We clean airport terminals and railway stations on contract. Our clients now want the floor scrubbed and the hall disinfected in the same pass, without a crew walking behind. I'd like you to design a robot that drives itself, scrubs and dries the floor, and gives off a fine disinfectant mist as it goes. We'd build about 200 a year. Some sites only want clean floors, so the misting part has to come off and leave a scrubber that works alone.

It should carry about 24 litres of clean water and 7 litres of disinfectant, scrub a strip at least 400 mm wide at up to 1 m/s, and mist about 2 litres an hour from at least 1.2 m up, over the luggage. I want two hours' work on a level floor per charge. Our depots run on 24 V, so stay with that, at 1,100 W or less flat out. It has to pass a 700 mm gap, also in a turn, and be no longer than 1.1 m for the small lifts and no taller than 1.5 m. Keep it under 135 kg dry for the van's tail lift. It must climb 1:12 access ramps fully laden.

People are all around it. It has to stop short of stairs and escalators at full speed, and the red stop button must cut every motor with no software in between. If it dies in a walkway, one person must be able to push it away. Crews fill and empty it by hand, so expect spills, and everything near the mist stays damp. Aim for 11,000 euros to build one. All the tooling together should stay under 60,000 euros, because I don't know how long this demand will last.

The designer's answer:

## What the brief adds up to

Laden, the robot weighs 120 kg dry plus 24 kg of water and 7 kg of disinfectant: 151 kg. A 1:12 ramp pulls back with 151 × 9.81 × 0.083 = 123 N, and rolling drag at 2 % adds 30 N. Scrubbing on the level, I allow 120 N for rolling, squeegee and brushes.

At 200 a year and 60,000 euros of tooling, an injection mould for the body is out: that one tool would take the whole sum. Shell and tanks are therefore rotomoulded, plates laser-cut, and small awkward pieces printed. Motors, sensors and the atomizer are bought.

## Where the mister goes

| Layout | Verdict |
|---|---|
| Cabinet on top of the scrubber | The rim is 1,006 mm up and the cabinet 572 mm tall: 1,578 mm, over the limit before any outlet is added |
| Trailer on a swivelling hitch | Jackknifes when the robot backs out of a dead end |
| Cabinet behind, stiff in yaw, free in height | Chosen |

The cabinet stands on two casters at its rear corners. A drawbar and a rod above it form a parallelogram with the chassis. On entering a ramp, the casters' wheels, which trail 511 mm behind the drive axle, need 511 / 12 = 43 mm of height. The 114 mm drawbar gives 114 × sin 24° = 46 mm each way.

The casters carry the cabinet's weight. Its overhang, about 26 kg × 9.81 × 0.10 m = 26 N m, presses the scrubber's nose down, which helps on a ramp. With drawbar and rod 110 mm apart, that is about 240 N in each.

## Scrubbing between caster and axle

One 400 mm disc doesn't fit in the 355 mm between the front caster's swivel and the drive axle. Two 228 mm disc brushes stand side by side, 232 mm apart. Their bristles flare to 232 mm, so they scrub 464 mm and their tips meet.

A rigidly held deck would lose contact in every dip. Two equal links keep the deck level, and its actuator's eye runs in a slotted fork with 24 mm of float. At mid-float the spring presses with 3 N/mm × (10 + 12) mm = 66 N, which puts about 21 kg on the brushes with the deck's own weight. The squeegee uses the same fork, slider and spring.

The squeegee trails on an arm that swings 30° each way, so that it follows the water through turns. Its blades span about 519 mm.

| Axis | Needs | Has |
|---|---|---|
| Each drive wheel, laden on the ramp, tools up | 153 N × 0.08 m / 2 = 6.1 N m | 13.5 N m rated |
| Each brush, a ring of bristles | 103 N × 0.5 × 0.089 m = 4.6 N m at mid-float; over a bump, at the float's end, 121 N makes it 5.4 N m | 5 N m rated, 10 N m peak; the friction of 0.5 is estimated, so the motor's heat is to be tested |
| Deck lift | The deck's own weight, 206 − 66 = 140 N | 750 N |
| Squeegee lift | 5 kg × 9.81 × 250 / 168 = 73 N | 750 N |

Each drive wheel is dished over its two 6004 bearings, so its tread's middle lies only 5.5 mm outside the outer bearing's middle. The gearmotors have spring brakes; a pull knob on the flank opens both for pushing.

## A chassis that passes the deck's lugs

Two 6 mm keels run from caster to drawbar. The lifted deck's lugs need a notch in them, so each keel rises through the base plate there in a hump and keeps 240 − 199 = 41 mm of depth. With 1 kN on the caster, 165 mm away, the pair sees 165,000 / (2 × 6 × 41² / 6) = 49 MPa. The notch's corners will see more.

## Making fog within 1,100 W

Wheels take 400 W, brushes 300 W, suction blower 150 W, and everything else but the mister about 80 W. That leaves 170 W for the mister, before the lifts and the motors' losses. To make room for those, the wheel driver is set to draw at most 250 W from the battery for both wheels; scrubbing at 1 m/s takes 120 N × 1 m/s = 120 W at the treads. A compressor with spray nozzles would be noisy among people, and its fine holes clog. An ultrasonic atomizer makes 2.4 L/h from 150 W. Its discs lie under 40 mm of liquid in a tub; a float valve keeps the level, and a fan pushes the fog up a 75 mm pipe to four branches.

## Water where it belongs

The shell holds two tanks, one behind the other. The clean tank's rubber filler neck and the recovery tank's own neck come up through the top lid, whose dish catches spills and drains them to the floor ahead of the squeegee. In the recovery tank a switch ends the scrubbing at 13 L, and a ball shuts off the blower a little later.

The 32 mm suction hose hangs in a bight, so that the squeegee can swing and lift. Cables pass the base plate in grommets, with loops at the deck and at the hitch. The mister has its own plug.

## Stopping

One contactor feeds every motor; when it opens, the wheel brakes close. The bought safety relay has firmware of its own, so the stop button's third break contact opens the contactor's coil circuit directly. The other two contacts trip the relay, which keeps the contactor open until it is reset. Bumper and drop sensors stop the wheels through their driver's safe input, also without the computer. With about 65 of the 151 kg on the drive wheels and a wet-floor grip of 0.3, a stop from 1 m/s takes 1² / (2 × 0.3 × 9.81 × 0.43) = 0.40 m before any weight shifts forward, plus 0.10 m of delay. That shift and the mass still to come stretch the stop to 0.68 m, so four sensors under the brow look 0.82 m ahead of the caster.

## Pieces, materials and processes

| Pieces | Material | Process and what it asks |
|---|---|---|
| Shell, tanks, mist tub | HDPE | Rotomoulded shut, openings routed; 5 and 4 mm walls, rounded edges |
| Door, top lid | ABS | Vacuum formed, routed |
| Chassis, drawbar, stand | S235 | Laser-cut, welded, powder coated; keels and wheel cheeks are tabbed into the base plate |
| Deck, squeegee arm and bracket | Stainless 304 | Laser-cut, welded, passivated |
| Mist tub's lid, mist tank's tray | Stainless 316 | Laser-cut; they live in the mist |
| Cabinet | Steel DC01 | One sheet, four rolled corners, welded at the back |
| Axles, pivot pins, seal sleeves | Stainless 303 | Turned |
| Bearing housings, links, squeegee body | Aluminium 6061-T6 | Turned, sawn or laser-cut |
| Bushes, rollers | Acetal | Turned |
| Blades | Natural rubber | Cut from sheet |
| Spray branches | ABS | Injection moulded: 800 a year carry one small tool |
| Spray hub, grip, sliders, elbow | PA12 | Printed from powder, no tool |

## Assembly and service

The chassis comes first, then squeegee arm, deck, wheels, battery, electrics and tanks. The shell drops over all of it; door and lid follow. The mister is built up from its stand on four rods and pinned on last. Brushes come off by a twist, the squeegee by two knobs, and the electrics are reached through the front door by one screw.

## Check against the brief

| Target | Verdict |
|---|---|
| 24 L water, 7 L disinfectant | Met: about 23.6 L and 6.9 L inside the walls |
| Scrub 400 mm | Met: 464 mm |
| 1 m/s | Met: 2 turns/s on 160 mm wheels |
| Mist 2 L/h from 1.2 m | Met by the atomizer's rating of 2.4 L/h, from about 1.33 m; output at the branches to be tested. Which disinfectant people may breathe, and how much, is still to be settled with the buyer |
| Two hours | Missed once the pack ages: 1,536 Wh / an estimated 750 W = 2.0 h, with nothing left for ageing. It must grow to 80 Ah: 2,048 Wh × 0.8 / 750 W = 2.2 h, for about 5 kg and a larger bay, whose pillars, strap and cables have to be laid out anew; the 750 W is to be tested |
| 24 V, 1,100 W | To be tested: the ratings add up to about 1,080 W, and to 1,140 W with the two tool lifts, without the motors' own losses. The wheel driver's cap makes that 1,140 − 400 + 250 = 990 W, which leaves 110 W for the other motors' losses, and softens the starts; the draw flat out is to be tested |
| 700 mm gap | Met in width: 568 mm straight, about 606 mm with the squeegee on its stop; how tight a curve the tail allows in the gap is to be tested |
| 1.1 m long, 1.5 m tall | Met: about 1.0 m and 1.33 m |
| 135 kg dry | To be tested: 120 kg, estimated; the changes named here add about 12 kg: 5 for the pack, 4 of ballast and an estimated 3 for legs, edges and sensors |
| 1:12 ramp, laden | Met on torque with tools lifted; grip to be tested |
| Stops before stairs | Missed backward, as nothing guards the tail yet, and missed at escalators by the sensors alone. Ahead of stairs, to be tested: with those 12 kg the slide grows to 0.43 m, and braking shifts weight onto the caster's wheel, 0.335 m ahead of the axle. With the centre of gravity at an estimated 0.4 m, that makes 0.43 × (1 + 0.3 × 0.4 / 0.335) + 0.10 = 0.68 m. A look of 0.61 m would fall 0.07 m short; the brow sensors' 0.82 m leaves 0.14 m. The stop is to be tested, also with little water aboard. An escalator's first steps run level for about 0.8 m, and the sensors take them for floor: they see the fall only 0.82 − 0.80 = 0.02 m before the caster reaches the steps. Escalators must be barred on the robot's map, with more than the stop's 0.68 m to spare; that is to be tested too |
| Stop button without software | Met: the button's third break contact opens the contactor's coil circuit directly; through the safety relay alone, its firmware would stand in between |
| Pushed when dead | To be tested: the brakes open by hand, but the self-locking lifts may leave the tools down, and the brushes then drag with about 206 N × 0.5 = 103 N |
| Mister comes off, scrubber works alone | Met on the level: two pins and a plug; alone on a ramp, to be tested |
| People ahead | Missed at full speed: the stop takes up to 0.68 m, the bumper is 17 mm deep, and the scanners reach the wheels only through the computer. A safety-rated scanner must act through the relay; its place has to be worked out |
| Dries the floor | To be tested: the blades' 519 mm span the 464 mm scrubbed |
| Drives itself | Not shown: scanners, cameras and computer are drawn, the navigation software has to be chosen and tried |
| Spills and damp | Lid and drain to be tested with spilt water; the mister's circuit board lies bare above the tub and must be coated |
| 11,000 euros; 60,000 for tooling | Not costed: before release, all pieces must be priced at 200 a year, and the rotomoulds, forming tools and the branches' mould quoted |

Trade-offs I accept, save where something must change:
- Scrubbing on a wet ramp is not promised: it needs about 243 N, and 65 kg at a grip of 0.3 gives 191 N.
- Without the mister the nose is held down by an estimated 34 N m, against 31 on a ramp. Rollers behind the axle catch a tip. A fixed 4 kg ballast at the front caster must add 4 × 9.81 × 0.355 = 14 N m. Its place has to be worked out, as the shell's slot lies on the caster plate and the fork swivels under it.
- The uncoupled cabinet has only its two rear casters and needs a trestle. Two folding front legs must take that place, let down before the pins are drawn; their hinges and latches on the stand have to be worked out.
- Recovery stops at 13 L, so the crew may have to empty it before the clean water runs out.
- Changing the battery means lifting off the shell.
- No sensor looks backward, so after a bumper or drop stop it may only creep back, at 0.1 m/s. Guarding people and stairs behind it is missed. A safety edge and drop sensors must guard the tail, with the mister and without it, through a safety relay with more inputs; their places, clear of the swinging squeegee and the hitch, have to be worked out.

The model that follows doesn't have the 80 Ah pack, the tail's edge and sensors with their relay, the cabinet's legs, the ballast, the safety-rated scanner and the board's coating yet. I won't release it before they are in it.

design.py (build123d, millimetres) builds the pieces and their assembly, and ends with product, the parts list, where each made piece names the folder of its shop programs. Its other words: bodies: what moves as one, the first standing still; joins: how the copies of a body hold; joints: a tree, each at 0 in the pose drawn; stops: copies that meet at the end of a range; loops: pins that close a linkage; rolls: how it runs on the floor; springs: their two ends; cables: drawn only; order: each copy with the way it comes from, and how far; show: about six seconds of the product at work; along: threaded on before the wire is fixed; carries: the load of its use; yearly: how many are made in a year; spec: the ratings, loads, sizes and flows of such a product; drives: what moves each axis; tools: tool points with their payload. Part 1 of 6:

FILE: design.py
from bisect import bisect
from functools import cache
from math import atan2, cos, degrees, hypot, radians, sin, tan

from build123d import *

# The robot heads toward -x.


def both(points):
    """The points and their mirror images across the middle."""
    return [(x, side * y) for side in SIDES for x, y in points]


def mirrored(half):
    """A whole outline from its half at positive y."""
    return [*half, *((x, -y, *radius) for x, y, *radius in half[::-1])]


def circle_of(diameter, count, start=0):
    return [(diameter / 2 * cos(radians(start + k * 360 / count)), diameter / 2 * sin(radians(start + k * 360 / count))) for k in range(count)]


# Standard parts: head diameter and height, key size
CAP_HEADS = {3: (5.5, 3, 2.5), 4: (7, 4, 3), 5: (8.5, 5, 4), 6: (10, 6, 5), 8: (13, 8, 6), 10: (16, 10, 8)}
BUTTON_HEADS = {3: (5.7, 1.65, 2), 4: (7.6, 2.2, 2.5), 5: (9.5, 2.75, 3), 8: (14, 4.4, 5)}
NUTS = {3: (5.5, 2.4), 5: (8, 4.7), 6: (10, 5.2), 8: (13, 6.8), 10: (16, 8.4)}
CLIPS = {6: (12, 0.7), 9: (18.5, 1.1)}  # DIN 6799, by the groove
CLEAR = {3: 3.4, 4: 4.5, 5: 5.5, 6: 6.6, 8: 9, 10: 11}
CLINCH_D, STANDOFF_D = 5.4, 4.2  # their shanks
EDGE_BREAK = 0.3  # on cut edges that a hand meets, where the piece is too long for the tumbler
UP, DOWN, AHEAD, ASTERN = (0, 0, 1), (0, 0, -1), (-1, 0, 0), (1, 0, 0)
SIDES, NAMES = (-1, 1), ("left", "right")
ON = (Align.CENTER, Align.CENTER, Align.MIN)

# The scrubber's skin
WALL = 5  # of the rotomoulded shell
CORNER_FILL = 4.5  # inside its sharpest edges, where the powder gathers
SKIRT_Z, FOOT_Z = 45, 30  # the mould is shut below the skirt, and that foot is routed off
# height, nose, tail, widest place, half width
BODY_ROWS = [(20, -399, 206, -55, 238), (170, -376, 206, -50, 238), (320, -348, 208, -42, 235), (500, -314, 211, -32, 230),
             (700, -275, 219, -20, 222), (865, -241, 232, -8, 214), (1040, -201, 250, 5, 206)]
NOSE_FULL, TAIL_FULL = 2.15, 2.3  # 2 is an ellipse, more is squarer
BRUSH_X, BRUSH_Y = -180, 116
BULGE_Y, BULGE_R, BULGE_TOP = 118, 137, 136  # over each brush
POD_X, POD_OUT, POD_HALF, POD_CROWN, POD_TOP, POD_LEAN = -14, 284, 83, 15, 372, 1.5  # over each wheel
POD_R = (POD_HALF ** 2 + POD_CROWN ** 2) / (2 * POD_CROWN)
POD = Pos(POD_X, POD_OUT, SKIRT_Z) * Rot(X=POD_LEAN) * Pos(0, -POD_OUT, -SKIRT_Z)
HIP_X, HIP_R, HIP_TOP = -45, 280, 166  # round the tail
HANDLE_OUT, HANDLE_Z = 42, 955  # the rim flares into a handle at the back
FLANK_DEEP, CREASE = 10, 119  # the flank is sunk behind a crease, so many degrees from the tail
LEDGE = (184, 225)  # a bevel at the foot of the sunk flank
BROW_OUT, BROW_STEP = 3, (912, 900)  # stands out over the upper recess
RIM_Z, RIM_TILT, RIM_R, EDGE_R, BLEND_R = 1006, 2.7, 13, 9, 13
TOP = Plane(Pos(0, 0, RIM_Z) * Rot(Y=-RIM_TILT))
UPPER_FLOOR, UPPER_CEILING, UPPER_FLAT, UPPER_BACK, CEILING_RISE = 784, 858, -110, -68, 3  # recess of the 3D scanner
CEILING = Pos(UPPER_FLAT, 0, UPPER_CEILING) * Rot(Y=CEILING_RISE)
LOWER_FLOOR, LOWER_CEILING, LOWER_BACK = 108, 155, -292  # slot of the 2D scanner
# Degrees from the tail at which each section is drawn, and the heights of the sections, in runs that are each one face.
SPOKES = [*range(0, 100, 12), 105, CREASE - 7, CREASE - 3, CREASE, CREASE + 3, CREASE + 7, 133, 142, 153, 166, 180]
LEVELS = [[FOOT_Z - 10 + 20.5 * k for k in range(37)], [758, 829, BROW_STEP[1]], [BROW_STEP[1], 904, 908, BROW_STEP[0]], [BROW_STEP[0], 928, 944, 961, 977, RIM_Z - RIM_R]]

# Covers and sensors
DOOR_FOOT, DOOR_HEAD, DOOR_HALVES, DOOR_R, DOOR_GAP, DOOR_T, DOOR_LEAN = 322, 745, (158, 147), 18, 1.5, 3, 9
SONAR_Z, SONAR_D = (492, 701), 22
SONAR_OUT, SONAR_GRIPS = (0.5, 0.6), (4.1, 4.3)  # flange and nut on the door's curve
DOOR_CAMERA_Z, DOOR_CAMERA = 397, (64, 32)
LOW_CAMERA_Z, LOW_CAMERA = 250, (62, 16)
DOOR_CAMERA_OUT, DOOR_CAMERA_GRIP, LOW_CAMERA_GRIP = 0.95, 5.9, 9.9  # flange and barbs on the curved walls
MAGNET_D, MAGNET_T, MAGNET_Y = 15, 4, 42  # four magnets draw the door onto its seats
UPPER_CATCH, LOWER_CATCH = (-238, 728), (-281, 335)  # x and z of the steel that they pull on
DOOR_SCREW_D = 8  # the hole at the door's foot, in which its screw is sunk
DOOR_GRIP, TONGUE_WIDE, TONGUE_TOP, TONGUE_T, TONGUE_PLAY = 18, 30, DOOR_HEAD + 10, 5, 1.5  # under that screw's head; a tongue hooks the door's head behind the shell
WINDOW_Z, WINDOW_LONG, WINDOW_HIGH, WINDOW_T, WINDOW_GAP, WINDOW_SCREW = 322, 132, 61, 2, 0.02, 57
BUMPER_Z, BUMPER_HIGH, BUMPER_OUT, BUMPER_END, BUMPER_SCREWS = 79, 26, 17, 139, (150, 180, 210)
SENSOR_NOTCH = (28, 128, 63)  # in the skirt's edge on each side of the nose, for the drop sensors: from y, to y, top
TAIL_NOTCH = [(SKIRT_Z - 20, 150, 0), (102, 150, 15), (102, 78, 15), (306, 78, 15)]  # z, y, radius: for the squeegee's arm, the drawbar and the hitch rod
ROLLER_RELIEF = [(-15, SKIRT_Z - 1), (104, 55, 20), (126, SKIRT_Z - 1)]  # x and z: the skirt's edge rises behind each pod, and clears the guide roller by 5 when that is swung and lifted
HOSE_WINDOW = (54, 158, 368, 416)  # y and z: the suction hose and the drain hose leave through it
# On the right side, by degrees from the tail and height: charging socket, brake release, the mister's socket, the drain hose's clip
CHARGE_AT, RELEASE_AT, MISTER_SOCKET_AT, HOSE_CLIP_AT = (130, 480), (130, 415), (27, 320), (35, 860)
RELEASE_GRIP, LOCKNUT_HIGH = WALL + 0.6, 6  # the brake release's nut bears on the curved wall
RELEASE_LONG, RELEASE_SWITCH = 30, (-26, -RELEASE_GRIP - LOCKNUT_HIGH, 33)  # the release's barrel; the switch on it: from, to, and how far it stands out
# The shell is screwed down at its nose only. It slides on the tail screws' shoulders and round the scanners' spacers, as the moulding scatters and grows
NOSE_SCREWS, TAIL_SCREW_SPOKE, TAIL_SCREW_Z, TAIL_GRIP, SHELL_PLAY, SPACER_HOLE = both([(-326, 78)]), 24, 232, 12, 4, 14
INSERT_D, BUMPER_LEAD, LIDAR_LEAD = 7, 171, (52, 132)
LID_INSET, OPENING_INSET, LID_T, LID_DEEP = 15, 34, 4, 15
LID_SCREW_SPOKES, LID_SCREW_INSET, LID_SINK = (60, 133), 24, 11.4
LID_PLAY = 0.15  # for the scatter of a formed sheet
BEACON, STOP, SCREEN, KEY_SWITCH = (-92, 0), (30, 100), (6, 0), (27, -109)
LID_DRAIN, LID_DRAIN_BARB = (-139, 0), (10, 24)  # at the lowest place of the lid's dish, for what is spilt in filling and rinsing; its barb: across, and how far down it ends
FILLER_D, NECK_GAP = 60, 4  # the holes for the filler necks; round the recovery tank's neck
SCREEN_SIZE, PANEL_HOLE = (80, 118), 22
SCANNER_X, SCANNER_D, SCANNER_HIGH, PLINTH_H, SCANNER_SCREWS = -187, 100, 45, 8, [(-28, -22), (-28, 22)]
LIDAR_X, LIDAR_D, LIDAR_SCREWS = -346, 62, [(-16, -13), (-16, 13)]
SCANNER_SPACER, LIDAR_SPACER, PLINTH_SEAL = (10, 5.3, 12), (10, 4.3, 6), (98, 86, 4)  # outside, bore, length
BULKHEAD_TOP = UPPER_FLOOR - WALL - SHELL_PLAY
PLINTH_Z = BULKHEAD_TOP + SCANNER_SPACER[2]

# Chassis
PLATE = 6
BASE_Z = 195  # underside of the base plate
BASE_TOP = BASE_Z + PLATE
TAB, TAB_PLAY = 30, 0.2
# The axle lies behind the battery's middle. With all the water recovered and the brushes pressed, 60 N m hold the nose down; a ramp of 1:12 takes 39
AXLE_X, AXLE_Z, CHEEK_Y, CHEEK_T, CHEEK_TABS = 35, 80, 160, 8, (-38, 45)
LUG_Y = 32  # inner face of keels and deck lugs
BASE_FRONT, KEEL_NOSE, KEEL_FOOT, KEEL_WAIST, KEEL_TABS = -283, -251, 149, 166, (-250, -30, 168)
KEEL_HUMP, HUMP_TOP, KEEL_NOTCH, DECK_WINDOW = (-208, -96), 240, (27, 18, 199), -177  # from x, to x; half width at foot and top, and its top; the window's front edge
PIN_D, PIN_HOLE, END_PLAY = 12, 12.3, 0.5
BUSH_D, BUSH_LONG, BUSH_FLANGE = 16, 12, 1.2
LINK_WIDE, LINK_HIGH, LINK_END = 60, 25, 12.5
LINK_X, LINK_Z, DECK_PIVOT_X, DECK_PIVOT_Z = -268, (120, 160), -155, (100, 140)
LINK_LONG = round(hypot(DECK_PIVOT_X - LINK_X, DECK_PIVOT_Z[0] - LINK_Z[0]), 2)
YOKE_PIVOT = (-48, 163.5)
# Drawbar and hitch rod are a parallelogram. The mister rises and falls by 46, as a ramp of 1:12 asks, and stays upright;
# its casters carry all its weight, and its overhang presses the scrubber's nose down with 21 to 31 N m
HITCH, HITCH_HALF, HITCH_TUBE_D, HITCH_ROD_AT, ROD_LUG_T = (274, 165), 69, 25, (56, 275), 4
DRAWBAR_LONG, DRAWBAR_T, DRAWBAR_WING, KEEL_JAW, HITCH_SWING = 114, 8, 34, (26, 46), 24
DRAWBAR_PIVOT = (HITCH[0] - DRAWBAR_LONG, HITCH[1])
CASTER_X, CASTER_T, CASTER_SCREWS = -320, 10, both([(-22, 24), (22, 24)])
CASTER_TOP = LOWER_FLOOR - WALL - CASTER_T - 0.1  # the moulded wall above it scatters
FOOT_T = 5  # the flanges of caster and drop sensors
# Two drop sensors under the nose look 25 degrees down and a little outward, at the floor 195 ahead of the caster; they guard starts and tight turns, at 0.4 m/s or less
DROP_SENSOR, DROP_SPLAY, DROP_DIP, DROP_EYE_Z, DROP_SCREWS = (-354, 62), 20, 25, 66, both([(0, 14)])
# Four more look out from under the brow, at the floor 820 ahead of the caster; the outer two 1170 ahead of the drive wheels and 145 outside their treads.
# Filled, a stop from 1 m/s takes up to 580 on a wet floor (mu 0.3) as the weight shifts forward, and 100 more for 0.1 s of delay. On a ramp it runs at 0.5 m/s
BROW_SENSORS, BROW_DIP, BROW_SENSOR_Z, BEAM_HOLE = [(-105, 12), (-65, 0), (65, 0), (105, -12)], 43, 20, 12  # y, and the turn on the bracket
BROW_BRACKET, BROW_HALF, BROW_SCREWS = (-16, -42, 32), 127, both([(-27, 85)])  # on the ceiling: its foot from x, to x, and its height
BROW_LEAN = 90 - DROP_DIP - BROW_DIP - CEILING_RISE
DROP_WINDOW = Pos(-10, 0, DROP_EYE_Z - CASTER_TOP) * Rot(Y=-90 - DROP_DIP)
ROLLER_POST, ROLLER_POST_D, SIDE_ROLLER_D, SIDE_ROLLER_T, SIDE_ROLLER_Z, ROLLER_GRIP = (-83, 249), 16, 40, 11.5, 29, 12
TIP_ROLLER = (AXLE_X + 100, 31)  # x and z: it clears a ramp's foot, and catches the uncoupled scrubber at 6 degrees of tilt
SPRING_ANCHOR = (88, 56)
DRIVE_LEAD, NOSE_LEAD, FEED_WAY, EXHAUST, SPILL_WAY = (-106, 156), (-257, 76), (-195, 52), (152, -70), (-66, -215)  # holes in the base plate
LEAD_HOLE, HOSE_HOLE, EXHAUST_HOLE = 24, 14, 44  # each takes a grommet

# Wheel drives, measured outward from the cheek's inner face
WHEEL_D, WHEEL_FROM, WHEEL_TO, HUB_FROM, HUB_TO = 2 * AXLE_Z, 12, 52, 45, 66
AXLE_D, STUB_D, STUB_LONG, COLLAR_D = 20, 16, 28, 25
BEARING_D, BEARING_WIDE, BEARING_GAP, BEARING_AT = 42, 12, 6, 2.5  # 6004
BEARINGS_END = BEARING_AT + 2 * BEARING_WIDE + BEARING_GAP
PILOT_D, FLANGE_D, FLANGE_T, HOUSING_D, HOUSING_END, SEAL_D = 50, 84, 8, 54, 42, 38
DRIVE_SCREWS = circle_of(70, 4, 45)
WHEEL_KEY, STUB_KEY = (6, 16, 55.5), (5, 20, -15)  # size, length, middle
KEY_PLAY, KEY_ROOM = 0.03, 0.3  # in the hub: beside the key, and over it
WASHER_D, WASHER_T = 30, 4
DRIVE_LONG, BRAKE_LEVER = 155, (-132, 45)  # where the brake's release lever stands, and how far ahead of the axle its cable pulls
MOTOR_PILOT = BEARING_AT - 0.5  # it stays clear of housing and bearing in the thinnest plate

# Brush deck but for its black skirt
DECK_Z, DECK_R, DECK_LIFT, BRUSH_WEAR = 55, 125, 40, 10
DECK_TOP = DECK_Z + PLATE
# The brushes' discs pass each other by 4. Their bristles' tips meet unloaded (1.7 apart when worn by 10), and mesh as they splay under 10 kg each
BRUSH_D, BRUSH_DISC_D, BRUSH_TOP, BRISTLES, BRUSH_PILOT = 2 * BRUSH_Y, 228, 38, 24, 36
STUD_R, STUD_GRIP, TWIST = 33, 6, 28  # three studs lock the brush by a twist
BRUSH_STUDS = circle_of(2 * STUD_R, 3, 90)
BRUSH_HUB_Z, BRUSH_HUB_TOP, BRUSH_KEY = 30, 54, (5, 18, 42)
BRUSH_MOTOR_SCREWS = both([(-39, 39), (39, 39)])
# The skirts wipe the floor, and lead the water in to a trail 283 wide. The squeegee covers that in every turn, even when it lies on its stop
SKIRT_ARC, SKIRT_SCREWS, SKIRT_SCREW_R, WIPER_T = (12, 206), (25, 109, 193), 111, 3
FEED_HOLE = (-62, -30)  # from each brush's axis, toward the middle
DECK_ACTUATOR_X, YOKE_ACTUATOR_X = -114, 120
CLEVIS_LONG, CLEVIS_WIDE, CLEVIS_HIGH, CLEVIS_T, CLEVIS_PIN_Z, CLEVIS_SCREW, CLEVIS_PIN_D = 44, 30, 32, 4, 22, 14, 8
CLEVIS_HOLE = CLEVIS_PIN_D + 0.1
# Deck and squeegee hang on their actuators only when lifted. At work each actuator goes on by half the float, and a spring presses with 66 N, give or take 36:
# 21 kg on the brushes with the deck's weight, 6 kg on the squeegee
FLOAT, FORK_HIGH, FORK_PIN_Z, SLIDER_WIDE, SLIDER_FOOT, SLIDER_PLAY = 24, 76, 63, 13.6, 13, 0.4
PRESS_SPRING_D, PRESS_SPRING_WIRE, PRESS_SPRING_COILS, PRESS_SPRING_FREE = 19, 1.8, 7, 56
PRESS_SPRING_LONG = FORK_PIN_Z - SLIDER_FOOT - CLEVIS_T

YOKE_FROM, YOKE_TO, YOKE_HIGH, POST_X, POST_HEAD, SWING, SWING_STOP, YOKE_LIFT = -63, 142, 32, -5, 24, 30, 40, 7
YOKE_TOP = YOKE_PIVOT[1] + YOKE_HIGH / 2
DEPTH_WHEEL_X, WHEEL_GAUGE, WHEEL_BAR, LAY_OVER = 184, 2, (14, 64), 2  # the depth wheels touch the floor when the blades are laid over by 3; their bar's size and length; that at the actuator
WHEEL_BAR_Z = SIDE_ROLLER_D / 2 + WHEEL_GAUGE
ARM_TOP, ARM_T, ARM_TAB, ARM_DROP, ARM_HEAD, ARM_HEAD_END = 146, 8, 65, (106, 138), 96, 92  # the arm drops behind the wheel motors, from x to x
# Two bolts clamp the pitch lug and the wheel carrier to the arm's sides. To set new or worn blades: slacken both, stand the blades evenly on a flat floor
# and the depth wheels on a 2 mm gauge, and tighten. The pitch sets by 4 degrees each way (9 at the tips), the wheels by 2 down and 6 up
SETTING_BOLTS, SETTING_Z, SETTING_EDGE, PITCH_SET, WHEEL_SET, SETTING_WASHER = (150, 195), 56, 15, 4, (-2, 6), (16, 8.4, 1.6)
BRACKET_FRONT, PITCH_TAB, NOTCH_R = 195, 217, 3
SQUEEGEE_Z, SQUEEGEE_TOP, SQUEEGEE_HALF = 13, 25, 260
SQUEEGEE_R, FRONT_CENTRE, REAR_CENTRE = 318, -77, -35
BLADE_T, BAND_T, BAND_HIGH, BLADE_HIGH, BLADE_SCREW_Z, BLADE_ARC = 3, 1.5, 10, 24.5, 19, 54
BAND_EDGE_R, SQUEEGEE_CORNER_R = 0.5, 1  # the bands are of round-edged strip
BLADE_SCREWS = {rear: [last * k / 7 for k in range(-7, 8, 2)] for rear, last in ((False, 48), (True, 52))}
# Elbow and hose lie low, in a notch of the bracket, and pass under the hitch when the squeegee is lifted and the mister sinks
SUCTION_X, SUCTION_D, HOSE_D, HOSE_BORE, ELBOW_Z, ELBOW_SCREW_Y = 262, 26, 32, 25, 42, 23
ELBOW_OUT, ELBOW_R, ELBOW_T, ELBOW_TURN, BLADE_HOLE = 45, 16, 4, 62, 12
KNOB = (254, 68)
GUIDE_ROLLER, GUIDE_ROLLER_D, GUIDE_ROLLER_T, GUIDE_GRIP, ROLLER_WINDOW_D, ROLLER_WINDOWS = (168, 230), 72, 7, 4, 16, circle_of(44, 5)
ARM_SPRINGS, ANCHOR_EYE = [(119, SPRING_ANCHOR[1] + side * 6) for side in SIDES], 11  # x and z of the left spring's anchor and the right one's

# Tower, tanks and electrics
PILLARS, PILLAR_D, PILLAR_HOLE = both([(-128, 182), (96, 156)]), 25, 18  # the battery slides out sideways between them
SHELF_Z, SHELF_SINK, MAT_T = 430, 13.6, 2
SHELF_TOP = SHELF_Z + PLATE
TANK_FLOOR = SHELF_TOP + MAT_T
BATTERY_X, BATTERY, BATTERY_SOCKET, BATTERY_PLUG = -5, (170, 280, 205), (-76, 372), (46, 20, 18, 28)  # the socket's y and z; the plug: wide, high, in and out
STRAP_X, STRAP_WIDE, STRAP_T, STRAP_SCREW_Y, PAD_GAP, PAD_T = 0, 40, 2, 154, 2, 3
BATTERY_STOPS = both([(BATTERY_X + end * (BATTERY[0] + 11) / 2, y) for end, y in ((-1, 62), (1, 110))])
CAMERA_SCREWS, CAMERA_SCREW_Y, CAMERA_Y, BRACKET_T = (POD_X - 22.5, POD_X + 22.5), 226, 240, 2
STAY_SCREW = (-264, 48)
BULKHEAD_X, BULKHEAD_T, BULKHEAD_HALF, BULKHEAD_SCREWS = -153, 3, 156, both([(-171, 100), (-171, 140)])
TANK_WALL, TANK_R, TANK_TOP, CLEAN_SHOULDER = 5, 12, 940, 760
CLEAN_TANK, CLEAN_NECK = (-143, 44, 196, 50), (-60, 18, 140, 26)  # from x, to x, half width, corner
CLEAN_FLUTE, RECOVERY_FLUTE = (62, 26, 6, 30), (98, 34, 28, 20)  # y, half width, depth, radius: they stiffen the flat sides, the deep ones against 8 kPa of vacuum
RECOVERY_PLAN = [(50, 195, 25), (120, 157, 80), (193, 62, 80)]
PLUG_D, PIPE_D, PIPE_WALL, GROMMET_D, OUTLET_D, DRAIN_D, SWITCH_HOLE = 54, 32, 2, 42, 20, 36, 24
STANDPIPES, PIPE_FOOT, PIPE_TOP = [(122, -88), (122, 88)], 410, 885  # to the blower, from the squeegee
BEND_REACH, BEND_HIGH, BEND_GRIP, BEND_WALL, BEND_TURNS = 46, 32, 15, 2.5, (48, -48)  # the return bends on them lie under the tank's mouth, and pull off by hand
BEND_RING, BEND_RING_Z, BASKET_LONG, BASKET_GRIP = (31, 3), -8, 70, 10
LEAD_IN, LEAD_IN_ANGLE, LEAD_IN_R = 3, 15, (0.3, 3)  # ISO 3601-2, on pipe ends that squeeze an O-ring by 0.6; the radii at its tip and its root
BALL_D, CAGE_D, CAGE_LONG, SEAT_D = 40, 50, 70, 28
BALL_SUNK = ((BALL_D / 2) ** 2 - (SEAT_D / 2) ** 2) ** 0.5  # from a seat's edge to the ball's middle
BALL_RISE = CAGE_LONG - BEND_WALL - 2 * BALL_SUNK
FULL_SWITCH, EMPTY_SWITCH = (104, -124), (-112, 37)
# The recovery tank's neck stands up through the top lid, so that rinse water can't get into the shell; its mouth is 110 by 180
NECK_X, NECK, NECK_TOP, NECK_SCRAP, NECK_ROOT = 121.5, (120, 190), 1010, 20, 6
COLLAR_WIDE, COLLAR_T, COLLAR_GRIP = 10, 3, 0.5
COVER_OUT, COVER_T, COVER_SPIGOT, COVER_PLAY, COVER_GASKET_T, RELIEF_D = 6, 5, 7, 1.5, 4, 20
COVER_Z = NECK_TOP + COVER_GASKET_T - 1.5  # the foam is squeezed so far by the vacuum's 100 N
HOSE_Z, HOSE_TURN, BARB_OUT = 392, 45, 36  # both hoses leave the recovery tank under the shelf, to the right and back
CLEAN_FILLER, CLEAN_OUTLET, DRAIN = (-21, 98), (-112, -37), (159, 42)
FILLER_HIGH, FILLER_RIM, BASKET_SUNK, CUFF_D, CUFF_OUT, CUFF_LONG = 54, 5, 13, 36, 26, 70
TIE_ROD, CLAMP_T = (47, 182), 4
BLOWER_SCREWS, BLOWER_T, BLOWER_OUTLET, BLOWER_BARB = circle_of(90, 3, 10), 6, (30, 43), 80
# place on the base plate, and screws
FEED_UNITS = {"Pump": ((-228, 0), [(0, -48), (0, 48)]), "Valve": ((-195, 0), [(0, -25), (0, 25)])}
# y and z on the bulkhead; width, height and depth
BOXES = {"Computer": ((-76, 690), (124, 110, 45)), "Wheel driver": ((-98, 580), (92, 84, 32)), "Brush driver": ((98, 580), (92, 84, 32)),
         "Contactor": ((-104, 492), (50, 56, 48)), "Fuse box": ((0, 492), (96, 56, 36)), "Converter": ((104, 492), (58, 56, 30)), "Safety relay": ((0, 580), (58, 84, 32))}
EAR_T, EAR_OUT, STRIP_WIDE, STRIP_HIGH = 3, 6, 14, 20
PORTS = {"Pump": (44, 50, 8), "Valve": (21, 44, 6)}  # barbs: how far out to each side, how high, how thick
CONTROL_BOARD_AT, CONTROL_BOARD, BOARD_T, BOARD_EDGE, STANDOFF = (76, 690), (130, 100), 1.6, 5, 10

# The mister; x counts from its mast
MAST_X, MAST_D, MAST_WALL, MAST_FOOT, MAST_TOP = 427, 75, 2.5, 485, 1246  # 75 mm drain pipe
STAND_Z, BAND_TOP, STAND_T, FLOOR_T, SEAM = 252, 309, 2.5, 4, 0.4
CABINET_Z, CROWN_Z, CABINET_TOP = BAND_TOP + FLOOR_T, 871, 885
CABINET_FOOT, CABINET_HEAD, CORNER_R, CABINET_T = (122, 142), (114, 132), 36, 1.2  # half length and half width
# Two lugs stand inside each wall of the cabinet and locate its foot, on a floor that is a little larger than it
FLOOR_LEDGE, FOOT_LUG, FOOT_LUG_AT, FOOT_LUG_TAB, FOOT_PLAY = 1.5, (13, 22), 66, (4, 12), 0.3  # long and high; from the wall's middle; its tab, from the lug's edge
LEG_Z, LEG_OUT, LEG_FRONT, LEG_REAR, LEG_FLANGE = 74, (132, 160), (32, 70), (72, 108), 42  # foot; outer corner there; front edge and inner edge at top and foot
LEG_FOOT_Z = LEG_Z + 0.3  # the sheet leans, so its inner edge stands lower
REAR_CASTER_AT, REAR_CASTER, REAR_CASTER_TURN = (101, 134), (LEG_Z - FLOOR_T - 7, 50, 40, 18), -102  # top of the fork, wheel, its width, trail
HITCH_CHEEK_Y, HITCH_CHEEK_T, HITCH_T, HITCH_KNEE, HITCH_SLOPE, HITCH_SCREWS = 71, 4, 3, 222, 33, [(y, z) for y in (-16, 16) for z in (243, 288)]
ROD_SCREWS = [(HITCH_ROD_AT[0], HITCH_ROD_AT[1] + end * CLEVIS_SCREW) for end in SIDES]  # of the hitch rod's clevis
PANEL_Z, PANEL_WIDE, PANEL_R, PANEL_T, PANEL_LAP, PANEL_SEAM = (362, 858), 130, 34, 3, 8, (478, 1)
TAPE_WIDE, TAPE_T, SIDE_TAPE_LONG, LOWER_TAPE_LONG = 6, 0.5, 345, 85  # foam tape on each lap, on which the acrylic grows and shrinks against the steel
GRIP_Z, GRIP, GRIP_DEEP = 818, (112, 58), 29.5
LID_EDGE, CABINET_LID_T = 11, 3
CROWN_R, CROWN_WIDE, CROWN_SPIGOT, LUG_TOP, SPIGOT_IN, REBATE_IN = 8, LID_EDGE + 3, 8, -2, CABINET_T + 0.3, LID_EDGE - 0.4
MISTER_RODS = both([(-86, 104), (86, 104)])
TUB, TUB_TOP, TUB_WALL, TUB_LIP, GASKET_T, TUB_LID_T = (78, 124, 22), 468, 4, 14, 6, 4
TUB_LID_Z = TUB_TOP + GASKET_T - 2  # the foam is squeezed by a third, as set by the nuts under the lid
ATOMIZER, WATER_Z, BAFFLE_DEEP, TUB_DRAIN = (90, 130, 36), 390, 20, (45, 93)  # the fountains have 63 of room under the baffle and 82 under the lid
TUB_LID_TOP = TUB_LID_Z + TUB_LID_T
TRAY_Z, TRAY_T, TRAY_SIZE, SPACER_D, SPACER_WALL = 537, 2, (196, 232), 10, 1.5
MIST_TANK_TOP, MIST_TANK_LEFT, MIST_FILLER, MIST_OUTLET = 846, -97, (25, 78), (-40, -75)  # its left side clears the grip
MIST_FILLER_LIP = 2
VALVE_FLOAT_D, VALVE_SEAT_D = 32, 2  # the float valve shuts against the full tank's head
CABINET_POST, CABINET_POST_LONG = 12, CROWN_Z - CROWN_SPIGOT - TRAY_Z - TRAY_T  # across its flats; the crown's lugs lie on it
FAN_AT, FAN_SCREWS, SOCKET_SCREWS = (-10, 79), both([(-25, 25), (25, 25)]), circle_of(98, 3, 30)
LEVEL_SWITCH_AT, GLAND_AT, MISTER_BOARD_AT, MISTER_BOARD = (20, -84), (46, 84), (76, -28), (42, 90)
HEX_SPACER, HEX_SPACER_THREAD = 8, 6  # under the mister's board; their studs reach into the fog
FITTING_HIGH, FLOOR_LEAD = 16, (-104, 90)
EAR_BOLTS = [(330, 288), (362, 280)]  # in the robot's x and z
MAST_RING, MAST_RING_Z = (74, 3), MAST_FOOT + 15
HEAD_Z, HEAD_COLLAR, HEAD_TOP, TIP_Z, TIP_R, HEAD_TURN = 1230, 1252, 1284, 1329, 168, 30
BRANCH_ROOT, BRANCH_SIZES, BRANCH_LONG, MOUTH, BRANCH_WALL, HUB_WALL = (28, 0, 38), ((51, 30), (25, 11)), 183, (138, 160), 2, 2.5


# ---------------------------------------------------------------- features that many pieces share


def facing(point, way, x_dir=None):
    """The place whose z points that way."""
    return Plane(origin=Vector(point), z_dir=Vector(way), x_dir=x_dir).location


def outline(points, radius=0.0):
    """A polygon with rounded corners; a third number gives a corner a radius of its own."""
    with BuildSketch() as sketch:
        corners = [p[:2] for p in points]
        clockwise = sum(a[0] * b[1] - a[1] * b[0] for a, b in zip(corners, corners[1:] + corners[:1])) < 0
        Polygon(*(corners[::-1] if clockwise else corners), align=None)
        for x, y, r in ((*p, radius)[:3] for p in points):
            if r:
                fillet(sketch.vertices().sort_by_distance((x, y, 0))[0], r)
    return sketch.sketch


def holes(diameter, points):
    """Round holes in the sketch at hand."""
    with Locations(*points):
        Circle(diameter / 2, mode=Mode.SUBTRACT)


def windows(length, width, radius, points):
    """Windows with round corners in the sketch at hand."""
    with Locations(*points):
        RectangleRounded(length, width, radius, mode=Mode.SUBTRACT)


def drill(diameter, depth, places):
    """Holes in the part at hand, each down from its place."""
    with Locations(*places):
        Cylinder(diameter / 2, depth, align=(Align.CENTER, Align.CENTER, Align.MAX), mode=Mode.SUBTRACT)


def disc(diameter, start, end, at=(0, 0), mode=Mode.ADD):
    with Locations((*at, start)):
        Cylinder(diameter / 2, end - start, align=ON, mode=mode)


def block(length, width, start, end, at=(0, 0), radius=0.0, mode=Mode.ADD):
    with BuildSketch(Plane.XY.offset(start)) as base:
        with Locations(at):
            RectangleRounded(length, width, radius) if radius else Rectangle(length, width)
    extrude(base.sketch.moved(Location()), amount=end - start, mode=mode)


def turned(*profile):
    """Revolves (diameter, z) corners about z, into the part at hand."""
    revolve(Plane.XZ * outline([(d / 2, z) for d, z in profile]), Axis.Z)


def bent(line, thickness, radius):
    """The section of a bent sheet whose one face follows the line; the metal lies to its left."""
    points = [Vector(p) for p in line]
    ways = [(b - a).normalized() for a, b in zip(points, points[1:])]
    lefts = [Vector(-w.Y, w.X) for w in ways]
    near, far = [], []
    for k, p in enumerate(points):
        before, after = lefts[max(k - 1, 0)], lefts[min(k, len(lefts) - 1)]
        turn = before.cross(after).Z
        q = p + (before + after) * (thickness / (1 + before.dot(after)))
        radii = (0, 0) if abs(turn) < 1e-9 else (radius + thickness, radius) if turn > 0 else (radius, radius + thickness)
        near.append((p.X, p.Y, radii[0]))
        far.append((q.X, q.Y, radii[1]))
    return outline(near + far[::-1])


def make_ring(outside, bore, length):
    with BuildPart() as ring_:
        disc(outside, 0, length)
        if bore:
            disc(bore, 0, length, mode=Mode.SUBTRACT)
    return ring_.part


# ---------------------------------------------------------------- standard parts


def hex_socket(size, top, depth):
    with BuildSketch(Plane.XY.offset(top)) as socket:
        RegularPolygon(size / 2, 6, major_radius=False)
    extrude(socket.sketch, amount=-depth, mode=Mode.SUBTRACT)


@cache
def cap_screw(d, length):
    head, high, key = CAP_HEADS[d]
    with BuildPart() as screw:
        turned((0, -length), (0.8 * d, -length), (d, 0.1 * d - length), (d, 0), (head, 0), (head, high), (0, high))
        hex_socket(key, high, 0.55 * high)
    return screw.part


@cache
def button_screw(d, length):
    head, high, key = BUTTON_HEADS[d]
    with BuildPart() as screw:
        turned((0, -length), (0.8 * d, -length), (d, 0.1 * d - length), (d, 0), (head, 0), (head, 0.2 * high), (0.8 * head, 0.7 * high), (0.45 * head, high), (0, high))
        hex_socket(key, high, 0.6 * high)
    return screw.part


@cache
def sunk_screw(d, length):
    with BuildPart() as screw:
        turned((0, -length), (0.8 * d, -length), (d, 0.1 * d - length), (d, -0.62 * d), (2.24 * d, 0), (0, 0))
        hex_socket(0.6 * d, 0, 0.4 * d)
    return screw.part


@cache
def hex_bolt(d, length):
    with BuildPart() as bolt:
        with BuildSketch():
            RegularPolygon(NUTS[d][0] / 2, 6, major_radius=False)
        extrude(amount={8: 5.3, 10: 6.4}[d])
        turned((0, -length), (0.8 * d, -length), (d, 0.1 * d - length), (d, 0), (0, 0))
    return bolt.part


@cache
def nut(d, locking=False):
    size, high = NUTS[d]
    with BuildPart() as part:
        with BuildSketch():
            RegularPolygon(size / 2, 6, major_radius=False)
        extrude(amount=high)
        if locking:
            disc(size - 1, high, high + max(0.3 * d, 1.6))
        disc(d, 0, 2 * d, mode=Mode.SUBTRACT)
    return part.part


@cache
def e_clip(groove):
    """Open toward -x."""
    outside, thick = CLIPS[groove]
    with BuildPart() as clip:
        with BuildSketch():
            Circle(outside / 2)
            Circle(groove / 2, mode=Mode.SUBTRACT)
            Rectangle(outside, 0.85 * groove, align=(Align.MAX, Align.CENTER), mode=Mode.SUBTRACT)
        extrude(amount=thick)
    return clip.part


def clinch_nut():
    with BuildPart() as part:
        turned((4, -0.9), (CLINCH_D, -0.9), (CLINCH_D, 0), (7.9, 0), (7.9, 2), (4, 2))
    return part.part


def key(size, length):
    """DIN 6885 A, lying along z on its underside at x = 0."""
    with BuildPart() as part:
        with BuildSketch(Plane.YZ):
            SlotOverall(length, size, rotation=90)
        extrude(amount=size)
    return part.part


def shoulder_screw(d, length, thread, reach, head, high):
    """The origin is at the shoulder's end, where the thread starts."""
    with BuildPart() as screw:
        turned((0, -reach), (0.8 * thread, -reach), (thread, 0.1 * thread - reach), (thread, 0), (d - 0.04, 0), (d - 0.04, length), (head, length), (head, length + high), (0, length + high))
        hex_socket(d / 2, length + high, 0.6 * high)
    return screw.part


def o_ring(bore, cord):
    with BuildPart() as part:
        Torus((bore + cord) / 2, cord / 2)
    return part.part


def threaded_rod(d, length):
    with BuildPart() as rod:
        disc(d, -length, 0)
    return rod.part


# ---------------------------------------------------------------- the scrubber's skin


def between(rows, z):
    """The row at height z, on smooth curves through the given rows."""
    k = min(max(bisect([r[0] for r in rows], z) - 1, 0), len(rows) - 2)
    before, a, b, after = rows[max(k - 1, 0)], rows[k], rows[k + 1], rows[min(k + 2, len(rows) - 1)]
    h = b[0] - a[0]
    t = (z - a[0]) / h
    return [(1 + 2 * t) * (1 - t) ** 2 * a[i] + t * t * (3 - 2 * t) * b[i] + t * (1 - t) ** 2 * h * (b[i] - before[i]) / (b[0] - before[0])
            + t * t * (t - 1) * h * (after[i] - a[i]) / (after[0] - a[0]) for i in range(1, len(a))]


def ramp(value, start, end):
    t = min(max((value - start) / (end - start), 0), 1)
    return t * t * (3 - 2 * t)


def skin_point(spoke, z):
    """The body's skin, so many degrees from the tail, with the sunk flank on its ledge, the brow and the handle."""
    nose, tail, widest, half = between(BODY_ROWS, z)
    tail += HANDLE_OUT * ramp(z, HANDLE_Z - 55, HANDLE_Z + 12)
    c, s, spoke = cos(radians(spoke)), sin(radians(spoke)), min(abs(spoke), 360 - spoke)
    long, full = (tail - widest, TAIL_FULL) if c > 0 else (widest - nose, NOSE_FULL)
    out = BROW_OUT * ramp(z, *BROW_STEP) * ramp(z, 750, 820) * ramp(spoke, CREASE - 3, CREASE + 5)
    out -= FLANK_DEEP * ramp(spoke, CREASE + 4, CREASE - 4) * ramp(spoke, 45, 105) * ramp(z, *LEDGE) * max(BROW_STEP[1] - z, 0) / (BROW_STEP[1] - LEDGE[1])
    reach = (abs(c) ** full + abs(s) ** full) ** (-1 / full)
    x = widest + (long + out) * reach * c
    return Vector(x, (half + out) * reach * s, z + x * tan(radians(RIM_TILT)) * ramp(z, BROW_STEP[0], RIM_Z - RIM_R))


def level(z):
    """Half a section, tail to nose, as points with their outward normals."""
    return [(skin_point(t, z), (skin_point(t + 0.5, z) - skin_point(t - 0.5, z)).cross(skin_point(t, z + 1) - skin_point(t, z - 1)).normalized()) for t in SPOKES]


def rolled(row, inward, high, angle):
    """A section of the rim: the row moved inward and up, its normals turned up by the angle."""
    up = TOP.z_dir
    outs = [(n - up * n.dot(up)).normalized() for _, n in row]
    return [(p - out * inward + up * high, out * cos(radians(angle)) + up * sin(radians(angle))) for (p, _), out in zip(row, outs)]


def ring(row, sunk=0.0, flat=False):
    """The closed section from its half, so far under the skin."""
    half = [p - (Vector(n.X, n.Y, 0) if flat else n) * sunk for p, n in row]
    points = [*half, *(Vector(p.X, -p.Y, p.Z) for p in half[-2:0:-1])]
    return Wire([Edge.make_spline(points, periodic=True, parameters=[*SPOKES, *(360 - t for t in SPOKES[-2::-1])])])


@cache
def body(sunk=0.0):
    """The tapered body up to its rounded rim, or the room that lies so far under its skin."""
    c, s = (lambda a: cos(radians(a))), (lambda a: sin(radians(a)))
    runs = [[ring(level(z), sunk, z < FOOT_Z) for z in run] for run in LEVELS]
    last = level(LEVELS[-1][-1])
    rim = [runs[-1][-1], *(ring(rolled(last, RIM_R * (1 - c(a)), RIM_R * s(a), a), sunk) for a in range(15, 91, 15))]
    faces = [Face(runs[0][0]), *(f for run in runs for f in Shell.make_loft(run).faces()), *Shell.make_loft(rim, ruled=True).faces(), Face(rim[-1])]
    return Solid(Shell(faces)).fix()


def brush_bulge(sunk):
    with BuildPart() as bulge:
        with BuildSketch(Plane.XZ) as section:
            Polygon((-20, 0), (BULGE_R, 0), (BULGE_R, BULGE_TOP), (BULGE_R - 100, BULGE_TOP + 100), (-20, BULGE_TOP + 100), align=None)
            fillet(section.vertices().group_by(Axis.X)[-1].sort_by(Axis.Y)[-1], 20)
            offset(amount=-sunk)
            split(bisect_by=Plane.YZ)
        revolve(axis=Axis.Z)
    return Pos(BRUSH_X, BULGE_Y) * Rot(Z=-45) * bulge.part


def hips(sunk):
    with BuildPart() as hip:
        with BuildSketch(Plane.XZ) as section:
            Polygon((-20, 0), (HIP_R - 11, 0), (HIP_R, HIP_TOP), (HIP_R - 90, HIP_TOP + 100), (-20, HIP_TOP + 100), align=None)
            fillet(section.vertices().group_by(Axis.X)[-1], 24)
            offset(amount=-sunk)
            split(bisect_by=Plane.YZ.offset(100))
        revolve(axis=Axis.Z, revolution_arc=150)
    return Pos(HIP_X, 0) * Rot(Z=-75) * hip.part


def wheel_pod(sunk):
    """A crowned face between two slanted flanks, under a shoulder that slopes at 45 degrees."""
    root, high, half = 150, 520, POD_HALF - sunk
    with BuildPart() as pod:
        with BuildSketch(Plane.XZ.offset(-root)):
            Polygon((-half - 62, 0), (half + 50, 0), (half + 50, high), (-half - 62, high), align=None)
        extrude(amount=-160)
        with BuildSketch():
            Polygon((-half - 62, root), (half + 50, root), (half, POD_OUT - POD_CROWN), (half - 10, 300), (-half + 14, 300), (-half, POD_OUT - POD_CROWN), align=None)
        extrude(amount=high, mode=Mode.INTERSECT)
        with BuildSketch(Plane.YZ):
            Polygon((0, -20), (POD_R - sunk, -20), (POD_R - sunk, POD_TOP - 0.41 * sunk), (POD_R - 130, POD_TOP + 130 - 1.41 * sunk), (0, POD_TOP + 130 - 1.41 * sunk), align=None)
        crown = revolve(axis=Axis.Z, mode=Mode.PRIVATE)
        add(Pos(0, POD_OUT - POD_R) * Rot(Z=-90) * crown, mode=Mode.INTERSECT)
        fillet([e for e in pod.edges() if e.center().Y > root + 20 and e.center().Z > 5], 22 - sunk)
    return POD * pod.part


def upper_recess(sunk):
    """Runs straight across the front, and out to a point on each side."""
    mid, front, start = (UPPER_FLOOR + UPPER_CEILING) / 2, -340, UPPER_FLAT
    with BuildPart() as cutter:
        with BuildSketch(Plane.XZ) as section:
            Polygon((front, UPPER_FLOOR), (start, UPPER_FLOOR), (UPPER_BACK + 8, mid), (start, UPPER_CEILING), (front, UPPER_CEILING + (start - front) * tan(radians(CEILING_RISE))), align=None)
            fillet(section.vertices().group_by(Axis.X)[1], 70)
            fillet(section.vertices().group_by(Axis.X)[-1], 13)
            offset(amount=sunk, kind=Kind.INTERSECTION)
        extrude(amount=320, both=True)
    return cutter.part


def lower_slot(sunk):
    """Runs straight across the nose, and out into the brush bulges."""
    front = -440
    with BuildPart() as cutter:
        with BuildSketch(Plane.XZ) as section:
            Polygon((LOWER_BACK + sunk, LOWER_FLOOR - sunk), (LOWER_BACK + sunk, LOWER_CEILING + sunk), (front, LOWER_CEILING + sunk + 5), (front, LOWER_FLOOR - sunk), align=None)
            fillet(section.vertices().group_by(Axis.X)[-1], 14 + sunk)
        extrude(amount=320, both=True)
    return cutter.part


def blended(solid, other, radius, cut=False):
    """Joins the two bodies, or cuts the second from the first, with a blend along their seam."""
    joined = solid.cut(other) if cut else solid.fuse(other)
    seam = [e for e in new_edges(solid, other, combined=joined) if e.bounding_box().max.Z > FOOT_Z + 1]
    return joined.solid().fillet(radius, seam)


@cache
def shell_form(sunk=0.0):
    """The shell as it leaves the mould, shut at both ends; with sunk, the room inside it."""
    above_foot = lambda solid: solid.split(Plane.XY.offset(FOOT_Z))
    pair = lambda solid: (above_foot(solid), above_foot(solid).mirror(Plane.XZ))
    form, edge = above_foot(body(sunk)), CORNER_FILL if sunk else EDGE_R
    for bulge in pair(brush_bulge(sunk)):
        form = blended(form, bulge, BLEND_R + sunk)
    form = blended(form, lower_slot(sunk), edge, cut=True)
    for swelling in (*pair(wheel_pod(sunk)), above_foot(hips(sunk))):
        form = blended(form, swelling, BLEND_R + sunk)
    return blended(form, upper_recess(sunk), edge, cut=True)


# ---------------------------------------------------------------- shell, door and top


def nose_x(y, z):
    """The skin's x on the front."""
    nose, _, widest, half = between(BODY_ROWS, z)
    return widest - (widest - nose) * (1 - abs(y / half) ** NOSE_FULL) ** (1 / NOSE_FULL)


def on_skin(spoke, z, sunk=0.0):
    """A place on the skin, or so far under it, that looks outward."""
    normal = (skin_point(spoke + 0.5, z) - skin_point(spoke - 0.5, z)).cross(skin_point(spoke, z + 1) - skin_point(spoke, z - 1)).normalized()
    return facing(skin_point(spoke, z) - normal * sunk, normal, Vector(UP).cross(normal))


def tail_screw(side):
    """Level, under the screw's head. Its shoulder stops on the steel, and the wall lies in the middle of it."""
    at = Plane(on_skin(side * TAIL_SCREW_SPOKE, TAIL_SCREW_Z, (WALL - TAIL_GRIP) / 2))
    return facing(at.origin, (at.z_dir.X, at.z_dir.Y, 0), at.x_dir)


def on_pod(side, across, out=0.0):
    """A place on a pod's face at the window's height, so far along its curve."""
    place = POD * Pos(0, POD_OUT - POD_R, WINDOW_Z) * Rot(Z=-degrees(across / POD_R)) * Pos(0, POD_R + out, 0) * Rot(X=-90)
    at, normal = (Vector(v.X, side * v.Y, v.Z) for v in (place.position, Plane(place).z_dir))
    return facing(at, normal, Vector(UP).cross(normal))

def top_outline(inset, high=0.0):
    """The rim's outline, so far inside the skin, in the plane of the top."""
    return ring([(TOP.to_local_coords(p), n) for p, n in rolled(level(LEVELS[-1][-1]), inset, RIM_R + high, 0)])


def lid_screws():
    rim = dict(zip(SPOKES, rolled(level(LEVELS[-1][-1]), LID_SCREW_INSET, RIM_R, 0)))
    return both([tuple(TOP.to_local_coords(rim[spoke][0]))[:2] for spoke in LID_SCREW_SPOKES])


def frame(left, right, foot, top, radius):
    return outline([(left, foot), (right, foot), (right, top), (left, top)], radius)


def hollow(outer, room):
    """The wall between a body and the room in it, both open at their flat foot."""
    skins = [solid.faces().sort_by(Axis.Z) for solid in (outer, room)]
    edge = Face(skins[0][0].outer_wire(), [skins[1][0].outer_wire()])
    return Solid(Shell([edge, *skins[0][1:], *skins[1][1:]])).fix()


def shell_openings():
    """Each opening as a sketch on the plane that it is routed from, and how deep it goes."""
    low, high = (half + DOOR_GAP for half in DOOR_HALVES)
    foot, head = DOOR_FOOT - DOOR_GAP, DOOR_HEAD + DOOR_GAP
    front, back = Plane.YZ.offset(-400), Plane.YZ.offset(260)
    pane = Pos(POD_X, WINDOW_Z) * outline([(x * (WINDOW_SCREW - 8), z * (WINDOW_HIGH / 2 - 9)) for x, z in ((-1, -1), (1, -1), (1, 1), (-1, 1))], 8)
    lens = Pos(0, LOW_CAMERA_Z) * outline([(y * LOW_CAMERA[0] / 2, z * LOW_CAMERA[1] / 2) for y, z in ((-1, -1), (1, -1), (1, 1), (-1, 1))], 6)
    relief = outline([*ROLLER_RELIEF, (ROLLER_RELIEF[-1][0], FOOT_Z - 15), (ROLLER_RELIEF[0][0], FOOT_Z - 15)], 10)
    return {"door": (front * outline([(-low, foot), (low, foot), (high, head), (-high, head)], DOOR_R + DOOR_GAP), (230, 0, 0)),
            "camera": (front * lens, (80, 0, 0)),
            **{f"{name} drop sensor": (front * frame(side * SENSOR_NOTCH[0], side * SENSOR_NOTCH[1], SKIRT_Z - 10, SENSOR_NOTCH[2], 6), (75, 0, 0)) for name, side in zip(NAMES, SIDES)},
            "hoses": (back * frame(*HOSE_WINDOW, 15), (-120, 0, 0)),
            "notch": (back * outline([(y, z, r) for z, y, r in TAIL_NOTCH] + [(-y, z, r) for z, y, r in TAIL_NOTCH[::-1]]), (-100, 0, 0)),
            "left window": (Plane.XZ.offset(300) * pane, (0, 60, 0)),
            "right window": (Plane.XZ.offset(-300) * pane, (0, -60, 0)),
            **{f"{name} relief": (Plane.XZ.offset(-side * 300) * relief, (0, -side * 110, 0)) for name, side in zip(NAMES, SIDES)},
            "top": (TOP.offset(10) * Face(top_outline(OPENING_INSET)), (0, 0, -25))}


def brow_sensors():
    """Their flanges, on the bracket's leaning face, in the ceiling's coordinates."""
    face = Pos(BROW_BRACKET[1], 0, WALL) * Rot(Y=BROW_LEAN) * facing((0, 0, BROW_SENSOR_Z), ASTERN, UP)
    return [face * Pos(0, -y) * Rot(Z=-turn) for y, turn in BROW_SENSORS]


def beam_hole(sensor):
    """Where its beam leaves the ceiling."""
    beam = Plane(sensor * DROP_WINDOW)
    return CEILING * beam.offset(-beam.origin.Z / beam.z_dir.Z).location


def shell_holes():
    """(diameter, place) of what is drilled; the holes in the floors of slot and recess are drilled from inside."""
    return [*((CLEAR[3], on_pod(side, end * WINDOW_SCREW)) for side in SIDES for end in SIDES),
            *((CLEAR[4], on_skin(spoke, BUMPER_Z)) for spoke in BUMPER_SCREWS),
            *((CLEAR[8], tail_screw(side) * Pos(0, 0, (WALL - TAIL_GRIP) / 2)) for side in SIDES),
            *((INSERT_D, facing((x, y, LOWER_FLOOR - WALL), DOWN)) for x, y in NOSE_SCREWS),
            *((INSERT_D, TOP.location * Pos(at)) for at in lid_screws()), (INSERT_D, on_skin(*HOSE_CLIP_AT)),
            *((SPACER_HOLE, facing((LIDAR_X + x, y, LOWER_FLOOR - WALL), DOWN)) for x, y in LIDAR_SCREWS),
            *((SPACER_HOLE, facing((SCANNER_X + x, y, UPPER_FLOOR - WALL), DOWN)) for x, y in [*SCANNER_SCREWS, (0, 0)]),
            *((CLEAR[4], CEILING * facing((x, y, 0), DOWN)) for x, y in BROW_SCREWS),
            (10, facing((LOWER_BACK, *LIDAR_LEAD), AHEAD)), (6, on_skin(BUMPER_LEAD, BUMPER_Z)),
            *((PANEL_HOLE, on_skin(*at)) for at in (CHARGE_AT, RELEASE_AT, MISTER_SOCKET_AT))]


def make_shell():
    skirt = Plane.XY.offset(SKIRT_Z)
    wall = hollow(shell_form().split(skirt), shell_form(WALL).split(skirt))
    cutters = [Solid.extrude(sketch.face(), way) for sketch, way in shell_openings().values()]
    cutters += [Solid.make_cylinder(d / 2, WALL + 6, Plane(place).offset(-WALL - 3)) for d, place in shell_holes()]
    cutters += [Solid.make_cylinder(BEAM_HOLE / 2, 4 * WALL + 2, Plane(beam_hole(sensor)).offset(-3 * WALL)) for sensor in brow_sensors()]
    with BuildPart() as shell:
        add(wall)
        add(cutters, mode=Mode.SUBTRACT, clean=False)
    return shell.part


DOOR = Plane((nose_x(DOOR_HALVES[0], DOOR_FOOT) + 1.5, 0, DOOR_FOOT), x_dir=(sin(radians(DOOR_LEAN)), 0, cos(radians(DOOR_LEAN))), z_dir=(-cos(radians(DOOR_LEAN)), 0, sin(radians(DOOR_LEAN))))


def on_door(y, z):
    """A point of the skin in the door's own coordinates."""
    return DOOR.to_local_coords(Vector(nose_x(y, z), y, z))


def door_outline():
    (low, high), flat = DOOR_HALVES, lambda y, z: tuple(on_door(y, z))[:2]
    with BuildSketch() as sketch:
        with BuildLine():
            ThreePointArc(flat(-low, DOOR_FOOT + 1), flat(0, DOOR_FOOT + 0.5), flat(low, DOOR_FOOT + 1))
            Line(flat(low, DOOR_FOOT + 1), flat(high, DOOR_HEAD - 0.5))
            ThreePointArc(flat(high, DOOR_HEAD - 0.5), flat(0, DOOR_HEAD), flat(-high, DOOR_HEAD - 0.5))
            Line(flat(-high, DOOR_HEAD - 0.5), flat(-low, DOOR_FOOT + 1))
        make_face()
        fillet(sketch.vertices(), DOOR_R + 2)
    return sketch.sketch


def door_cutouts():
    with BuildSketch() as sketch:
        with Locations(*((on_door(0, z).X, 0) for z in SONAR_Z)):
            Circle(SONAR_D / 2)
        with Locations((on_door(0, DOOR_CAMERA_Z).X, 0)):
            RectangleRounded(*DOOR_CAMERA[::-1], 5.5)
    return sketch.sketch


def door_body(sunk):
    """What lies behind the door's face, or behind its back."""
    return body(sunk).moved(DOOR.location.inverse())


def door_screw_hole():
    """Just outside the door's face, in the door's own coordinates; it is level in the robot."""
    return DOOR.location.inverse() * facing((nose_x(0, LOWER_CATCH[1]) - 2, 0, LOWER_CATCH[1]), AHEAD)


def make_door():
    blank = Solid.extrude(door_outline().face(), (0, 0, 120)).intersect(door_body(0)).solids()[0]
    with BuildPart() as door:
        add(blank)
        add(door_body(DOOR_T), mode=Mode.SUBTRACT)
        extrude(door_cutouts(), amount=120, mode=Mode.SUBTRACT)
        drill(DOOR_SCREW_D, 8, [door_screw_hole()])
    return door.part


def door_boss(catch, web):
    """Glued to the door's back; z = 0 lies on the steel catch, and z points to the door. It is relieved on each side of a middle web so wide."""
    place, span = facing((catch[0], 0, catch[1]), AHEAD, UP), MAGNET_Y - MAGNET_D / 2 - 4
    with BuildPart() as boss:
        block(MAGNET_D + 6, 2 * MAGNET_Y + MAGNET_D + 8, 0, 90, radius=8)
        add(body(DOOR_T + 0.1).moved(place.inverse()), mode=Mode.INTERSECT)
        for side in SIDES:
            block(MAGNET_D + 6, span - web / 2, 0, abs(nose_x(0, catch[1]) - catch[0]) - 16, (0, side * (span + web / 2) / 2), mode=Mode.SUBTRACT)
            disc(MAGNET_D + 0.3, 0, MAGNET_T, (0, side * MAGNET_Y), Mode.SUBTRACT)
    return boss.part


def make_upper_door_boss():
    """Its tongue leans with the shell's wall."""
    x, z = UPPER_CATCH
    face = lambda at, back: (at - z, x - nose_x(0, at) - WALL - TONGUE_PLAY - back)
    with BuildPart() as boss:
        add(door_boss(UPPER_CATCH, 0))
        extrude(Plane.XZ * outline([face(z, 0), face(TONGUE_TOP - 3, 0), face(TONGUE_TOP, 1.5), face(TONGUE_TOP, TONGUE_T), face(z, TONGUE_T)]), amount=TONGUE_WIDE / 2, both=True)
    return boss.part


def make_lower_door_boss():
    with BuildPart() as boss:
        add(door_boss(LOWER_CATCH, 2 * DOOR_SCREW_D))
        disc(CLEAR[4] + 0.5, 0, DOOR_GRIP, mode=Mode.SUBTRACT)
        disc(DOOR_SCREW_D, DOOR_GRIP, 90, mode=Mode.SUBTRACT)
    return boss.part


def lid_body(up, edge):
    """What lies under the lid's underside, or under the face so far above it, out to an edge."""
    fall, radius = 65, LID_DEEP / 2 / (1 - cos(radians(65)))
    c, s = (lambda a: cos(radians(a))), (lambda a: sin(radians(a)))
    start, turns = OPENING_INSET + 0.5, (0, 13, 26, 39, 52, fall)
    rows = [(start + (radius + up) * s(a), (radius + up) * c(a) - radius) for a in turns]
    rows += [(start + 2 * radius * s(fall) - (radius - up) * s(a), radius - LID_DEEP - (radius - up) * c(a)) for a in turns[-2::-1]]
    base, rim = top_outline(edge, -LID_DEEP - 10), top_outline(edge, up)
    rings = [top_outline(inset, high) for inset, high in rows]
    faces = [Face(base), *Shell.make_loft([base, rim], ruled=True).faces(), Face(rim, [rings[0]]), *Shell.make_loft(rings, ruled=True).faces(), Face(rings[-1])]
    return Solid(Shell(faces)).fix()


def lid_holes():
    """(what it is for, diameter, place)."""
    filler = TOP.to_local_coords(Vector(*CLEAN_FILLER, TANK_TOP + FILLER_HIGH))
    return [("beacon", PANEL_HOLE, BEACON), ("stop button", PANEL_HOLE, STOP), ("key switch", PANEL_HOLE, KEY_SWITCH), ("filler", FILLER_D, (filler.X, filler.Y)),
            ("drain", OUTLET_D, LID_DRAIN)]


def neck_plan(out=0.0):
    """The outline of the recovery tank's neck, or one so far outside it."""
    with BuildSketch() as sketch:
        SlotOverall(NECK[1] + 2 * out, NECK[0] + 2 * out, rotation=90)
    return sketch.sketch


def neck_in_lid():
    """Where the neck passes the lid's floor, in the plane of the top."""
    sunk = LID_T - LID_DEEP
    return Pos(NECK_X / cos(radians(RIM_TILT)) + sunk * tan(radians(RIM_TILT)), 0, sunk)


def screen_window():
    with BuildSketch() as sketch:
        with Locations(SCREEN):
            RectangleRounded(SCREEN_SIZE[0] - 10, SCREEN_SIZE[1] - 10, 6)
    return sketch.sketch


def make_top_lid():
    with BuildPart() as lid:
        add(lid_body(LID_T, LID_INSET))
        add(lid_body(0, LID_INSET - 5), mode=Mode.SUBTRACT)
        extrude(screen_window(), amount=30, both=True, mode=Mode.SUBTRACT)
        extrude(neck_in_lid() * neck_plan(NECK_GAP), amount=30, both=True, mode=Mode.SUBTRACT)
        for _, d, at in lid_holes():
            disc(d, -30, 30, at, Mode.SUBTRACT)
        with Locations(*((x, y, LID_T) for x, y in lid_screws())):
            CounterSinkHole(CLEAR[5] / 2, LID_SINK / 2, counter_sink_angle=90)
    return lid.part


def lid_drain():
    """Pushed into the floor of the lid's dish, whose top is z = 0."""
    (barb, long), hole = LID_DRAIN_BARB, OUTLET_D
    with BuildPart() as drain:
        turned((barb - 3, -long), (barb - 1, -long), (barb, 4 - long), (barb, -10), (hole - 2, -8), (hole + 2.4, -LID_T - 1), (hole + 1.2, -LID_T - 0.5), (hole + 1.2, 0),
               (hole + 8, 0), (hole + 8, 1), (hole - 5, 1), (hole - 5, -3), (barb - 3, -8))
    return drain.part
